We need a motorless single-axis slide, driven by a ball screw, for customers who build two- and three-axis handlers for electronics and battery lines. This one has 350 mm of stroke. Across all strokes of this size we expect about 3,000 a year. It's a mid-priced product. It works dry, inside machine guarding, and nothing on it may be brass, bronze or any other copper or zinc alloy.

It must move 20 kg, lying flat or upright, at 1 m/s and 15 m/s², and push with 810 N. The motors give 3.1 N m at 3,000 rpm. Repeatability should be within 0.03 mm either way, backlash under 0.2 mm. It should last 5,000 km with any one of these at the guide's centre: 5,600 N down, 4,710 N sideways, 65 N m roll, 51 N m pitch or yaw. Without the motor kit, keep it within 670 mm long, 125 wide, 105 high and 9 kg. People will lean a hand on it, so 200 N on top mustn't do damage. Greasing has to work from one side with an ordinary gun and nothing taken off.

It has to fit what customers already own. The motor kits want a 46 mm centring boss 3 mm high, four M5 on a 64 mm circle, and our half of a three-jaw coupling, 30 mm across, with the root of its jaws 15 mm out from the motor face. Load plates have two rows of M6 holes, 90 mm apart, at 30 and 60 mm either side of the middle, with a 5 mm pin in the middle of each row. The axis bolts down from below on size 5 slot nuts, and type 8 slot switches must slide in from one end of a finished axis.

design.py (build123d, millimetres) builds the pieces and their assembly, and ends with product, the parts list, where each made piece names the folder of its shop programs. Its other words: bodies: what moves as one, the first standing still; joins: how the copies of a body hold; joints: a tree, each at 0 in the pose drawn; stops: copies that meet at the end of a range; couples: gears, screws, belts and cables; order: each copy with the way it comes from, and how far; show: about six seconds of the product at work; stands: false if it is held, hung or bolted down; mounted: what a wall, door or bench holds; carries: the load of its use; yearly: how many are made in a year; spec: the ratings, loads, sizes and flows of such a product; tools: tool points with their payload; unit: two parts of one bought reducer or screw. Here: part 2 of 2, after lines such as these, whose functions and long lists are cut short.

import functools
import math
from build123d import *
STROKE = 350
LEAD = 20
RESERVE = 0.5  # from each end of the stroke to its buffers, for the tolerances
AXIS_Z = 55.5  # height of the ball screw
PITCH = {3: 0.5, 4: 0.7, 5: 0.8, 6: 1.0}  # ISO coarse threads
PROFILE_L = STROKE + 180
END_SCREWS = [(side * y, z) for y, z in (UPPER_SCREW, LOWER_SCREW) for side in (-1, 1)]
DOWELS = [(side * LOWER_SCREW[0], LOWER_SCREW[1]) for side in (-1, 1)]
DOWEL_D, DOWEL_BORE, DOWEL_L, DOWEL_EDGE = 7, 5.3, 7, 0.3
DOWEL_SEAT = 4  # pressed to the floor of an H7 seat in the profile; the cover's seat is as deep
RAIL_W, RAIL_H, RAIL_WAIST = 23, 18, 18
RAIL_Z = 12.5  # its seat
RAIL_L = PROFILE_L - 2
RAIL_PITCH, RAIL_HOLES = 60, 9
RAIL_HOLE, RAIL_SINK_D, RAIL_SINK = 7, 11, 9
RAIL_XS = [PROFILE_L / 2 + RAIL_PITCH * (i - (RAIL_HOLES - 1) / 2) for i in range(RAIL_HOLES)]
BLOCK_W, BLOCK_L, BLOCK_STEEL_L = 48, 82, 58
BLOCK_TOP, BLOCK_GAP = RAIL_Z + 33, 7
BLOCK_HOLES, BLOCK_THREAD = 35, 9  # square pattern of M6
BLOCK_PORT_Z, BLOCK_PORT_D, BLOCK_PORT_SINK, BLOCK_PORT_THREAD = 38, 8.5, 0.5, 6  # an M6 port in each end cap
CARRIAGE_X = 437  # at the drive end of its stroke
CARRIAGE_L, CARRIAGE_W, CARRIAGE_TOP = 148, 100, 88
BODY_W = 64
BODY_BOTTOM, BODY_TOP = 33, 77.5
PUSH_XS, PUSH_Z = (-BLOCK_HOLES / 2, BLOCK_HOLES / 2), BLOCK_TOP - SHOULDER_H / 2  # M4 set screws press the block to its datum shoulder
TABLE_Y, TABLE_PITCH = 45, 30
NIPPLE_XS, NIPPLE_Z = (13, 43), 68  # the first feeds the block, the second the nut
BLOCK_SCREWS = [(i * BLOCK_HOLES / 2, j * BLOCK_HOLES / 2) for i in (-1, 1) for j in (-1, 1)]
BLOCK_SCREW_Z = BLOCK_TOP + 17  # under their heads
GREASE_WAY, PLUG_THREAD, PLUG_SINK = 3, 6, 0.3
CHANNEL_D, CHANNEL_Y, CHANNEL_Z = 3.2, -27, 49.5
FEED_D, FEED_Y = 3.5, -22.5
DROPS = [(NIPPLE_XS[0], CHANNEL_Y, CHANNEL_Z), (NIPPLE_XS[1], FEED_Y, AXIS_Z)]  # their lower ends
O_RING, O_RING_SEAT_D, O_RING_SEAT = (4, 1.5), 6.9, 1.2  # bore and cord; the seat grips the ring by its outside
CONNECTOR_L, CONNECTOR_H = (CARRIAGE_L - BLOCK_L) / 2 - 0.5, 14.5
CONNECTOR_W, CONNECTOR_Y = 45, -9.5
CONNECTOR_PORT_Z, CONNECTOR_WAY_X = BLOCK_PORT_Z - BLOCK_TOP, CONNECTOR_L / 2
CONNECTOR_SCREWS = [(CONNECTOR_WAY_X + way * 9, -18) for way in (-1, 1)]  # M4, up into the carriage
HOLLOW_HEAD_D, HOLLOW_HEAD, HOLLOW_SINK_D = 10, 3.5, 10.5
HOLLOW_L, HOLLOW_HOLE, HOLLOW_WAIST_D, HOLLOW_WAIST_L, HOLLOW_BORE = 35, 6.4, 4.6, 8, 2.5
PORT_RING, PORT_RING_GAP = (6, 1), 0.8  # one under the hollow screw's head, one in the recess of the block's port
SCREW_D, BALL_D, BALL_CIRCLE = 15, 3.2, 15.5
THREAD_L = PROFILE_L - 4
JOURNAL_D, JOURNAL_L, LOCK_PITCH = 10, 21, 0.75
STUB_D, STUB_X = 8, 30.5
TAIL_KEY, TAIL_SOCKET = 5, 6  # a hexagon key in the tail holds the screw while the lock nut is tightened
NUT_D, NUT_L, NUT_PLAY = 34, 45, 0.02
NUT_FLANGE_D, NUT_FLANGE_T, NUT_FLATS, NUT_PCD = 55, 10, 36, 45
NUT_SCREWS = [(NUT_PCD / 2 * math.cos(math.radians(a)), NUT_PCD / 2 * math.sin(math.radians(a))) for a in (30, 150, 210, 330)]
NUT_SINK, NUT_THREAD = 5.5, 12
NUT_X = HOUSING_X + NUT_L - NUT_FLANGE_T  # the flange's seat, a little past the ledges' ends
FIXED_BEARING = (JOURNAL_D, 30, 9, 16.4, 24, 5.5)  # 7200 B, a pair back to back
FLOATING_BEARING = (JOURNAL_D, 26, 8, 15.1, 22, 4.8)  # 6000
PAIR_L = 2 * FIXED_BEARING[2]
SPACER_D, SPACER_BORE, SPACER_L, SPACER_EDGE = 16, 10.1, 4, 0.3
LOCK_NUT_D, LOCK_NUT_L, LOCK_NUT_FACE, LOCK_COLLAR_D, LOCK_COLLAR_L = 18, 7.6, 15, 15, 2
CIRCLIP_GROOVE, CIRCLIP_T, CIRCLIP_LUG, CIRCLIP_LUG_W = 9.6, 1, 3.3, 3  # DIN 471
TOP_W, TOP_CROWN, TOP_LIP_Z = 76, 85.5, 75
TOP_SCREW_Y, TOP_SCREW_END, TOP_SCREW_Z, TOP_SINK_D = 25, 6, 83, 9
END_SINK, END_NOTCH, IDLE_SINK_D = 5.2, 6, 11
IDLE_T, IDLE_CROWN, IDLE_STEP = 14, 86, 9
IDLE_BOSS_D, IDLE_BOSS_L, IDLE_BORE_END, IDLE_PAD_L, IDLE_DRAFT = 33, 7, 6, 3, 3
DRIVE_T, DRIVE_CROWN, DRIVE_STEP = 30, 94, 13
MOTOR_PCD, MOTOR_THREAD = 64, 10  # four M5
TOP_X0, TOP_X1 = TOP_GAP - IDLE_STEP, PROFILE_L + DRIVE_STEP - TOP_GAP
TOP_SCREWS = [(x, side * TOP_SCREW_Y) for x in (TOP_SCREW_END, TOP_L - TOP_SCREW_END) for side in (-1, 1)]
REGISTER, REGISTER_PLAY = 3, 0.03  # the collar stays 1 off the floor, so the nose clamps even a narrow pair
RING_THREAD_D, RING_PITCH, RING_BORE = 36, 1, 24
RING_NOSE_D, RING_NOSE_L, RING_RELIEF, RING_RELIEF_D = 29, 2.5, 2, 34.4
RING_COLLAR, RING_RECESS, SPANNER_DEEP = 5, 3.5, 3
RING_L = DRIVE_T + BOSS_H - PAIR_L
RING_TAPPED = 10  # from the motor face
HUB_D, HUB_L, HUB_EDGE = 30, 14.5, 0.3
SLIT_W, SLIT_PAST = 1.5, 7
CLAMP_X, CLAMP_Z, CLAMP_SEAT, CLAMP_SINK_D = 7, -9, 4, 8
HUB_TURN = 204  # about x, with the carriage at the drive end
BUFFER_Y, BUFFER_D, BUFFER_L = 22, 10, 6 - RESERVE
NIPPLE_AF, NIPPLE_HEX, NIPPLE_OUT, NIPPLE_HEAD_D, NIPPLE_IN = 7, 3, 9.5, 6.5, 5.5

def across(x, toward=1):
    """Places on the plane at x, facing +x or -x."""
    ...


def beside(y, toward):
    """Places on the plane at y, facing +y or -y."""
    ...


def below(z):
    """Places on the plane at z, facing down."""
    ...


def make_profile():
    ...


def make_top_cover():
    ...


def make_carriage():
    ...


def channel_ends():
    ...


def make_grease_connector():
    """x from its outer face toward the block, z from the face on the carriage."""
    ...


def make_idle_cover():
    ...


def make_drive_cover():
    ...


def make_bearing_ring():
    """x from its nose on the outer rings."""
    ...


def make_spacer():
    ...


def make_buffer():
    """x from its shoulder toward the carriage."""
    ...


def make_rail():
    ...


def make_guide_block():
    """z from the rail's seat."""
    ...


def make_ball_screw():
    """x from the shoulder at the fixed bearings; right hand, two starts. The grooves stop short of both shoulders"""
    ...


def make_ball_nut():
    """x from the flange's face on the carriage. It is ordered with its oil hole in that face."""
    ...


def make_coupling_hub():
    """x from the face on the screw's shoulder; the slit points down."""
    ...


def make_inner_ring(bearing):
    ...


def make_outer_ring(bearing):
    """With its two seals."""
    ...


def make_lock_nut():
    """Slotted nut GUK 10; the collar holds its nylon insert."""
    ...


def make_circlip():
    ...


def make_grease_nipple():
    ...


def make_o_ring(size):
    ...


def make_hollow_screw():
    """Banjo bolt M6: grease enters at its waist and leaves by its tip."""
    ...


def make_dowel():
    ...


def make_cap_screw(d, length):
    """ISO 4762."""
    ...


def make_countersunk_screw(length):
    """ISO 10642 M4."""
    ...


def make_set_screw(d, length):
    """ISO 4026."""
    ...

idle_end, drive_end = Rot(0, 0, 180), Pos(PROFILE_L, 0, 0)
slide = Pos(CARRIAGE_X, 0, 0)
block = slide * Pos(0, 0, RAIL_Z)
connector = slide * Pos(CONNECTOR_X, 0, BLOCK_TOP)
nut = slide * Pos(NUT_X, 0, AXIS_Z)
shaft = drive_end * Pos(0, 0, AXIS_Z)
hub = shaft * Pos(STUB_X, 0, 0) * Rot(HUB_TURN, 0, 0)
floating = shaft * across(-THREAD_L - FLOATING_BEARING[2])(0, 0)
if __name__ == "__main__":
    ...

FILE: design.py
    pair = [shaft * across(i * FIXED_BEARING[2])(0, 0) for i in range(2)]
    sunk = Pos(0, 0, -PLUG_SINK)
    port_rings = (HOLLOW_HEAD + PORT_RING_GAP / 2, CONNECTOR_L + BLOCK_PORT_SINK - PORT_RING_GAP / 2)

    buffer, nipple, dowel = make_buffer(), make_grease_nipple(), make_dowel()
    o_ring, port_ring, way_plug, push_screw = make_o_ring(O_RING), make_o_ring(PORT_RING), make_set_screw(4, 4), make_set_screw(4, 8)
    fixed_inner, fixed_outer = make_inner_ring(FIXED_BEARING), make_outer_ring(FIXED_BEARING)
    rail_screw, block_screw, nut_screw = make_cap_screw(6, 20), make_cap_screw(6, 25), make_cap_screw(5, 14)
    idle_screw, drive_screw, connector_screw = make_cap_screw(5, 25), make_cap_screw(5, 40), make_cap_screw(4, 25)
    top_screw = make_countersunk_screw(10)

    assembly = Compound(children=[
        Location() * make_profile(),  # Profile-1
        Pos(TOP_X0, 0, 0) * make_top_cover(),  # Top cover-1
        idle_end * make_idle_cover(),  # Idle cover-1
        drive_end * make_drive_cover(),  # Drive cover-1
        Pos(PROFILE_L / 2, 0, RAIL_Z) * make_rail(),  # Rail-1
        *[Pos(x, 0, RAIL_Z + RAIL_H - RAIL_SINK) * rail_screw for x in RAIL_XS],  # Rail screw
        *[end * across(-DOWEL_SEAT)(y, z) * dowel for end in (idle_end, drive_end) for y, z in DOWELS],  # Dowel
        *[idle_end * across(IDLE_T - END_SINK)(y, z) * idle_screw for y, z in END_SCREWS],  # Idle cover screw
        *[drive_end * across(DRIVE_T - END_SINK)(y, z) * drive_screw for y, z in END_SCREWS],  # Drive cover screw
        *[Pos(TOP_X0 + x, y, TOP_SCREW_Z) * top_screw for x, y in TOP_SCREWS],  # Top cover screw
        *[end * Pos(-x, way * BUFFER_Y, AXIS_Z) * Rot(0, 0, 180) * buffer for end, x in ((idle_end, IDLE_BOSS_L), (drive_end, 0)) for way in (-1, 1)],  # Buffer
        *[place * fixed_outer for place in pair],  # Fixed bearing outer ring
        floating * make_outer_ring(FLOATING_BEARING),  # Floating bearing outer ring-1
        shaft * Pos(PAIR_L, 0, 0) * make_bearing_ring(),  # Bearing ring-1
        shaft * make_ball_screw(),  # Ball screw-1
        *[place * fixed_inner for place in pair],  # Fixed bearing inner ring
        floating * make_inner_ring(FLOATING_BEARING),  # Floating bearing inner ring-1
        floating * Pos(0, 0, -CIRCLIP_T) * make_circlip(),  # Circlip-1
        shaft * Pos(PAIR_L, 0, 0) * make_spacer(),  # Spacer-1
        shaft * Pos(PAIR_L + SPACER_L, 0, 0) * make_lock_nut(),  # Lock nut-1
        hub * make_coupling_hub(),  # Coupling hub-1
        hub * beside(-CLAMP_SEAT, -1)(CLAMP_X, CLAMP_Z) * make_cap_screw(4, 12),  # Clamp screw-1
        slide * make_carriage(),  # Carriage-1
        block * make_guide_block(),  # Guide block-1
        block * across(BLOCK_L / 2 - BLOCK_PORT_SINK)(0, BLOCK_PORT_Z - RAIL_Z) * make_set_screw(6, 5),  # Block plug-1
        *[slide * Pos(x, y, BLOCK_SCREW_Z) * block_screw for x, y in BLOCK_SCREWS],  # Block screw
        *[slide * beside(BODY_W / 2, 1)(x, PUSH_Z) * push_screw for x in PUSH_XS],  # Push screw
        nut * make_ball_nut(),  # Ball nut-1
        *[nut * across(NUT_FLANGE_T - NUT_SINK)(y, z) * nut_screw for y, z in NUT_SCREWS],  # Nut screw
        connector * make_grease_connector(),  # Grease connector-1
        *[connector * below(-CONNECTOR_H)(x, y) * connector_screw for x, y in CONNECTOR_SCREWS],  # Connector screw
        connector * beside(CONNECTOR_Y + CONNECTOR_W / 2, 1)(CONNECTOR_WAY_X, CONNECTOR_PORT_Z) * sunk * make_set_screw(6, 5),  # Connector plug-1
        connector * across(HOLLOW_HEAD, -1)(0, CONNECTOR_PORT_Z) * make_hollow_screw(),  # Hollow screw-1
        *[connector * across(x)(0, CONNECTOR_PORT_Z) * port_ring for x in port_rings],  # Port ring
        *[place * o_ring for place in (connector * Pos(CONNECTOR_WAY_X, CHANNEL_Y, -O_RING_SEAT / 2), nut * across(-O_RING_SEAT / 2)(FEED_Y, 0))],  # O-ring
        *[slide * place * sunk * way_plug for place in (*[Pos(x, y, BODY_TOP) for x, y, _ in DROPS], *channel_ends())],  # Way plug
        *[slide * beside(-CARRIAGE_W / 2, -1)(x, NIPPLE_Z) * nipple for x in NIPPLE_XS],  # Grease nipple
    ])


def copies(name, count):
    return [f"{name}-{i + 1}" for i in range(count)]


def thread(male, d, pitch, start, end):
    return {"male": male, "d": d, "pitch": pitch, "from": start, "to": end}


def put(names, way, travel):
    return {"put": [names] if isinstance(names, str) else names, "from": way, "travel": travel}


UP, DOWN, FROM_DRIVE, FROM_IDLE, FROM_FRONT, FROM_BACK = [0, 0, 1], [0, 0, -1], [1, 0, 0], [-1, 0, 0], [0, -1, 0], [0, 1, 0]
TURNS, SPARE_TURN = 360 * STROKE / LEAD, 360 * RESERVE / LEAD
GUIDE = f"profile rail and carriage 25, low, {RAIL_L} long, 26 kN and at least 302 N m in roll, both for 50 km"
SPINDLE = (f"ball screw and nut {SCREW_D} x {LEAD}, rolled, thread {THREAD_L} long, 5.5 kN, play 0.1; ends machined, "
           f"hexagon socket {TAIL_KEY} in the tail; nut {NUT_D} x {NUT_L}, oil hole in the flange's seating face")
ANGULAR = "angular contact ball bearing 7200 B 2RS, 10 x 30 x 9, for pairs"
ANODISED, PAINTED = "#d4d5d6 anodised aluminium", "#c3c4c5 paint"

product = {
    "name": "Ball screw linear axis, size 90, 350 mm stroke",
    "yearly": 3000,  # an estimate, over all strokes of this size
    "pieces": {
        "Profile": {"folder": "profile", "material": "aluminium 6063-T6", "finish": ANODISED},
        "Top cover": {"folder": "top_cover", "material": "aluminium 6063-T6", "finish": ANODISED},
        "Carriage": {"folder": "carriage", "material": "aluminium 6061-T6", "finish": ANODISED},
        "Idle cover": {"folder": "idle_cover", "material": "aluminium A380", "finish": PAINTED},
        "Drive cover": {"folder": "drive_cover", "material": "aluminium A380", "finish": PAINTED,
                        "threads": [thread(False, RING_THREAD_D, RING_PITCH, [DRIVE_T - REGISTER, 0, AXIS_Z], [DRIVE_T - RING_TAPPED, 0, AXIS_Z])]},
        "Bearing ring": {"folder": "bearing_ring", "material": "stainless steel 303", "finish": "stainless steel",
                         "threads": [thread(True, RING_THREAD_D, RING_PITCH, [RING_NOSE_L, 0, 0], [RING_L - RING_COLLAR - RING_RELIEF, 0, 0])]},
        "Spacer": {"folder": "spacer", "material": "stainless steel 303", "finish": "stainless steel"},
        "Grease connector": {"folder": "grease_connector", "material": "aluminium 6061-T6", "finish": "aluminium"},
        "Buffer": {"folder": "buffer", "material": "TPU", "finish": "black plastic"},
        "Rail": {"bought": GUIDE, "material": "bearing steel", "finish": "#77797c steel", "grams": 1530},
        "Guide block": {"bought": GUIDE, "material": "bearing steel", "finish": "#77797c steel", "grams": 390,
                        "threads": [*[thread(False, 6, 1, [x, y, BLOCK_TOP - RAIL_Z], [x, y, BLOCK_TOP - RAIL_Z - BLOCK_THREAD]) for x, y in BLOCK_SCREWS],
                                    *[thread(False, 6, 1, *[[way * (BLOCK_L / 2 - BLOCK_PORT_SINK - deep), 0, BLOCK_PORT_Z - RAIL_Z] for deep in (0, BLOCK_PORT_THREAD)])
                                      for way in (-1, 1)]]},
        "Ball screw": {"bought": SPINDLE, "material": "bearing steel", "finish": "bright steel", "grams": 700,
                       "threads": [thread(True, JOURNAL_D, LOCK_PITCH, [JOURNAL_L, 0, 0], [STUB_X, 0, 0])]},
        "Ball nut": {"bought": SPINDLE, "material": "bearing steel", "finish": "grey steel", "grams": 270},
        "Fixed bearing outer ring": {"bought": ANGULAR, "material": "bearing steel", "finish": "ground steel", "grams": 22},
        "Fixed bearing inner ring": {"bought": ANGULAR, "material": "bearing steel", "finish": "ground steel", "grams": 9},
        "Floating bearing outer ring": {"bought": "BEARING 6000"},  # it is the sealed type, 6000-2RS
        "Floating bearing inner ring": {"bought": "BEARING 6000"},
        "Lock nut": {"bought": "self-locking slotted nut GUK M10 x 0.75, nylon insert", "material": "steel", "finish": "blackened steel", "grams": 7,
                     "threads": [thread(False, JOURNAL_D, LOCK_PITCH, [0, 0, 0], [LOCK_NUT_L, 0, 0])]},
        "Circlip": {"bought": "shaft circlip DIN 471 10 x 1, groove 9.6 x 1.1", "material": "spring steel", "finish": "blackened spring steel", "grams": 0.4},
        "Grease nipple": {"bought": "grease nipple M6, cone head 6.5, 15 long, stainless", "material": "stainless steel", "finish": "stainless steel", "grams": 3,
                          "threads": [thread(True, 6, 1, [0, 0, -NIPPLE_IN], [0, 0, 0])]},
        "Coupling hub": {"bought": f"clamp hub of a backlash-free jaw coupling {HUB_D} across, three jaws, bore {STUB_D} H7", "material": "aluminium", "finish": "aluminium", "grams": 29,
                         "threads": [thread(False, 4, PITCH[4], [CLAMP_X, SLIT_W / 2, CLAMP_Z], [CLAMP_X, 10, CLAMP_Z])]},
        "Hollow screw": {"bought": f"banjo bolt M6 x {HOLLOW_L}, socket head, stainless", "material": "stainless steel", "finish": "grey steel", "grams": 8,
                         "threads": [thread(True, 6, 1, [0, 0, -HOLLOW_L], [0, 0, 10 - HOLLOW_L])]},
        "Dowel": {"bought": f"hollow dowel {DOWEL_D} m6 x {DOWEL_L}, bore {DOWEL_BORE}, hardened", "material": "steel", "finish": "ground steel", "grams": 0.9},
        "O-ring": {"bought": "ORING 4x1.5", "material": "rubber NBR"},
        "Port ring": {"bought": "ORING 6x1", "material": "rubber NBR"},
        "Rail screw": {"bought": "ISO4762 M6x20", "finish": "grey steel"},
        "Block screw": {"bought": "ISO4762 M6x25", "finish": "grey steel"},
        "Nut screw": {"bought": "ISO4762 M5x14", "finish": "grey steel"},
        "Idle cover screw": {"bought": "ISO4762 M5x25", "finish": "stainless steel"},
        "Drive cover screw": {"bought": "ISO4762 M5x40", "finish": "stainless steel"},
        "Top cover screw": {"bought": "ISO10642 M4x10", "finish": "stainless steel"},
        "Clamp screw": {"bought": "ISO4762 M4x12", "finish": "grey steel"},
        "Connector screw": {"bought": "ISO4762 M4x25", "finish": "grey steel"},
        "Block plug": {"bought": "ISO4026 M6x5", "finish": "grey steel"},
        "Connector plug": {"bought": "ISO4026 M6x5", "finish": "grey steel"},
        "Way plug": {"bought": "ISO4026 M4x4", "finish": "grey steel"},
        "Push screw": {"bought": "ISO4026 M4x8", "finish": "grey steel"},
    },
    "bodies": {
        "frame": ["Profile-1"],
        "screw": ["Ball screw-1", *copies("Fixed bearing inner ring", 2), "Floating bearing inner ring-1", "Circlip-1", "Spacer-1", "Lock nut-1",
                  "Coupling hub-1", "Clamp screw-1"],
        "carriage": ["Carriage-1", "Guide block-1", "Block plug-1", *copies("Block screw", 4), *copies("Push screw", 2), "Ball nut-1",
                     *copies("Nut screw", 4), "Grease connector-1", *copies("Connector screw", 2), "Connector plug-1", *copies("O-ring", 2),
                     "Hollow screw-1", *copies("Port ring", 2), *copies("Way plug", 4), *copies("Grease nipple", 2)],
    },
    "joins": [
        *[[buffer_copy, cover, "press"] for buffer_copy, cover in zip(copies("Buffer", 4), ["Idle cover-1"] * 2 + ["Drive cover-1"] * 2)],
        *[[dowel_copy, "Profile-1", "press"] for dowel_copy in copies("Dowel", 4)],
        ["Floating bearing inner ring-1", "Ball screw-1", "press"],
        ["Circlip-1", "Ball screw-1", "snap"],
        ["Coupling hub-1", "Ball screw-1", "clamp"],  # its screw is class 12.9, at 4.5 N m: the hub holds about 10 N m
        # Anaerobic compound locks the ring and seals the plugs. It also locks the screws and nipples, which aren't listed
        ["Bearing ring-1", "Drive cover-1", "glue"],
        ["Block plug-1", "Guide block-1", "glue"],
        ["Connector plug-1", "Grease connector-1", "glue"],
        *[[plug, "Carriage-1", "glue"] for plug in copies("Way plug", 4)],
    ],
    "joints": [
        {"name": "screw", "type": "hinge", "on": "frame", "moves": "screw", "at": [PROFILE_L, 0, AXIS_Z], "axis": [1, 0, 0], "range": [-SPARE_TURN, TURNS + SPARE_TURN]},
        {"name": "travel", "type": "slide", "on": "frame", "moves": "carriage", "at": [CARRIAGE_X, 0, RAIL_Z + RAIL_H], "axis": [1, 0, 0], "range": [-STROKE - RESERVE, RESERVE]},
    ],
    "couples": [{"follows": "travel", "drive": "screw", "ratio": -LEAD / 360, "between": ["Ball nut-1", "Ball screw-1"], "unit": True}],
    "stops": [  # each end has two buffers, of which one is named
        {"joint": "travel", "at": RESERVE, "between": ["Ball nut-1", "Buffer-3"]},
        {"joint": "travel", "at": -STROKE - RESERVE, "between": ["Carriage-1", "Buffer-1"]},
    ],
    # The axis is sold bare: motor, brake, encoder, switches and their cables are the customer's, so there are no drives.
    "tools": [{"on": "Carriage-1", "at": [CARRIAGE_X, 0, CARRIAGE_TOP], "payload_kg": 20}],
    "order": [
        {"put": ["Profile-1"]},
        put(copies("Dowel", 4)[:2], FROM_IDLE, 15),
        put(copies("Dowel", 4)[2:], FROM_DRIVE, 15),
        put("Rail-1", UP, 70),
        put(copies("Rail screw", RAIL_HOLES), UP, 70),  # the rail is held to its datum shoulder
        {"group": "connector", "steps": [  # both port rings are captive on the hollow screw
            {"put": ["Grease connector-1"]},
            put("Connector plug-1", FROM_BACK, 15),
            put("O-ring-1", UP, 10),
            put("Port ring-1", FROM_IDLE, 10),
            put("Hollow screw-1", FROM_IDLE, 45),
            put("Port ring-2", FROM_DRIVE, 12),
        ]},
        {"group": "guide block", "steps": [  # on its transport mandrel
            {"put": ["Guide block-1"]},
            put("Block plug-1", FROM_DRIVE, 20),
            put("@connector", FROM_IDLE, 15),
        ]},
        {"group": "carriage", "steps": [
            {"put": ["Carriage-1"]},
            put(copies("Way plug", 4)[:2], UP, 20),
            put("Way plug-3", FROM_IDLE, 15),
            put("Way plug-4", FROM_DRIVE, 15),
            put(copies("Grease nipple", 2), FROM_FRONT, 20),
            put("@guide block", DOWN, 30),
            put(copies("Push screw", 2), FROM_BACK, 30),
            put(copies("Block screw", 4), UP, 60),
            put(copies("Connector screw", 2), DOWN, 35),
            put("O-ring-2", FROM_DRIVE, 10),
            put(["Ball screw-1", "Ball nut-1"], FROM_DRIVE, 540),
            put(copies("Nut screw", 4), FROM_DRIVE, 75),
            put(["Floating bearing inner ring-1", "Floating bearing outer ring-1"], FROM_IDLE, 25),
            put("Circlip-1", FROM_IDLE, 15),
        ]},
        put("@carriage", FROM_DRIVE, 550),  # the block runs off its mandrel onto the rail
        {"group": "drive cover", "steps": [{"put": ["Drive cover-1"]}, put(copies("Buffer", 4)[2:], FROM_IDLE, 15)]},
        put("@drive cover", FROM_DRIVE, 70),
        put(copies("Drive cover screw", 4), FROM_DRIVE, 65),  # finger tight: the cover can still shift
        put(["Fixed bearing inner ring-1", "Fixed bearing outer ring-1"], FROM_DRIVE, 55),
        put(["Fixed bearing inner ring-2", "Fixed bearing outer ring-2"], FROM_DRIVE, 45),
        put("Spacer-1", FROM_DRIVE, 35),
        put("Lock nut-1", FROM_DRIVE, 30),  # by a slotted socket, against a key in the screw's tail, which is still open
        put("Bearing ring-1", FROM_DRIVE, 35),  # then the nut is run onto the buffers, which centres the cover, and its screws get 5 N m
        {"group": "idle cover", "steps": [{"put": ["Idle cover-1"]}, put(copies("Buffer", 4)[:2], FROM_DRIVE, 15)]},
        put("@idle cover", FROM_IDLE, 40),
        put(copies("Idle cover screw", 4), FROM_IDLE, 40),  # 5 N m, with the carriage run to this end to centre the cover
        put("Coupling hub-1", FROM_DRIVE, 25),
        put("Clamp screw-1", [0, -math.cos(math.radians(HUB_TURN)), -math.sin(math.radians(HUB_TURN))], 60),
        put("Top cover-1", UP, 30),
        put(copies("Top cover screw", 4), UP, 25),
    ],
    "show": [
        {"move": {"screw": TURNS}, "seconds": 2},
        {"move": {"screw": TURNS / 2}, "seconds": 1.2},
        {"move": {"screw": TURNS * 3 / 4}, "seconds": 1},
        {"move": {"screw": 0}, "seconds": 1.8},
    ],
    "carries": [{"on": ["Carriage-1"], "newtons": 5600}],
    "stands": False,
    "mounted": ["Profile-1"],
    "spec": {
        "grams": 7934,
        "flows": [
            {"of": "grease", "bar": 30, "bore": 2, "in": [CARRIAGE_X + x, NIPPLE_IN - CARRIAGE_W / 2 + 1, NIPPLE_Z], "out": out}
            for x, out in zip(NIPPLE_XS, ([CARRIAGE_X - BLOCK_L / 2 + 8, 0, BLOCK_PORT_Z], [CARRIAGE_X + NUT_X + NUT_FLANGE_T / 2, -SCREW_D / 2 - 3, AXIS_Z]))
        ],
        "mates": [["Drive cover-1", f"PCD {MOTOR_PCD}"], ["Carriage-1", "M6"]],
        "work": [{"drive": "screw", "by": "motor", "out": "travel", "travel": STROKE, "newtons": 810, "rated": 3100}],  # from the customer's motor
        # Each rating holds alone for 5000 km, about the guide's centre under the middle of the table: Fz 5600 N, Fy 4710 N,
        # roll 65 N m, pitch and yaw 51 N m. A side force on the table counts as roll too. All are tried on the table.
        "loads": [
            {"on": "Carriage-1", "newtons": 5600, "way": DOWN, "at": [CARRIAGE_X, 0, CARRIAGE_TOP]},
            {"on": "Carriage-1", "newtons": 4710, "way": [0, 1, 0], "at": [CARRIAGE_X, -TABLE_Y, CARRIAGE_TOP]},
            {"on": "Carriage-1", "newtons": 2800, "way": DOWN, "at": [CARRIAGE_X, -TABLE_Y, CARRIAGE_TOP]},  # one ledge's share
            *[{"on": "Carriage-1", "newtons": 51000 / (2 * TABLE_PITCH), "way": way, "at": [CARRIAGE_X + 2 * TABLE_PITCH, -TABLE_Y, CARRIAGE_TOP]}
              for way in (DOWN, [0, 1, 0])],  # pitch and yaw, at the outer threads
            {"on": "Top cover-1", "newtons": 200, "way": DOWN, "at": [PROFILE_L / 2, 0, TOP_CROWN]},  # a hand
            {"joint": "travel", "newtons": 810},
            {"joint": "screw", "newton_metres": 3.1},
        ],
    },
}
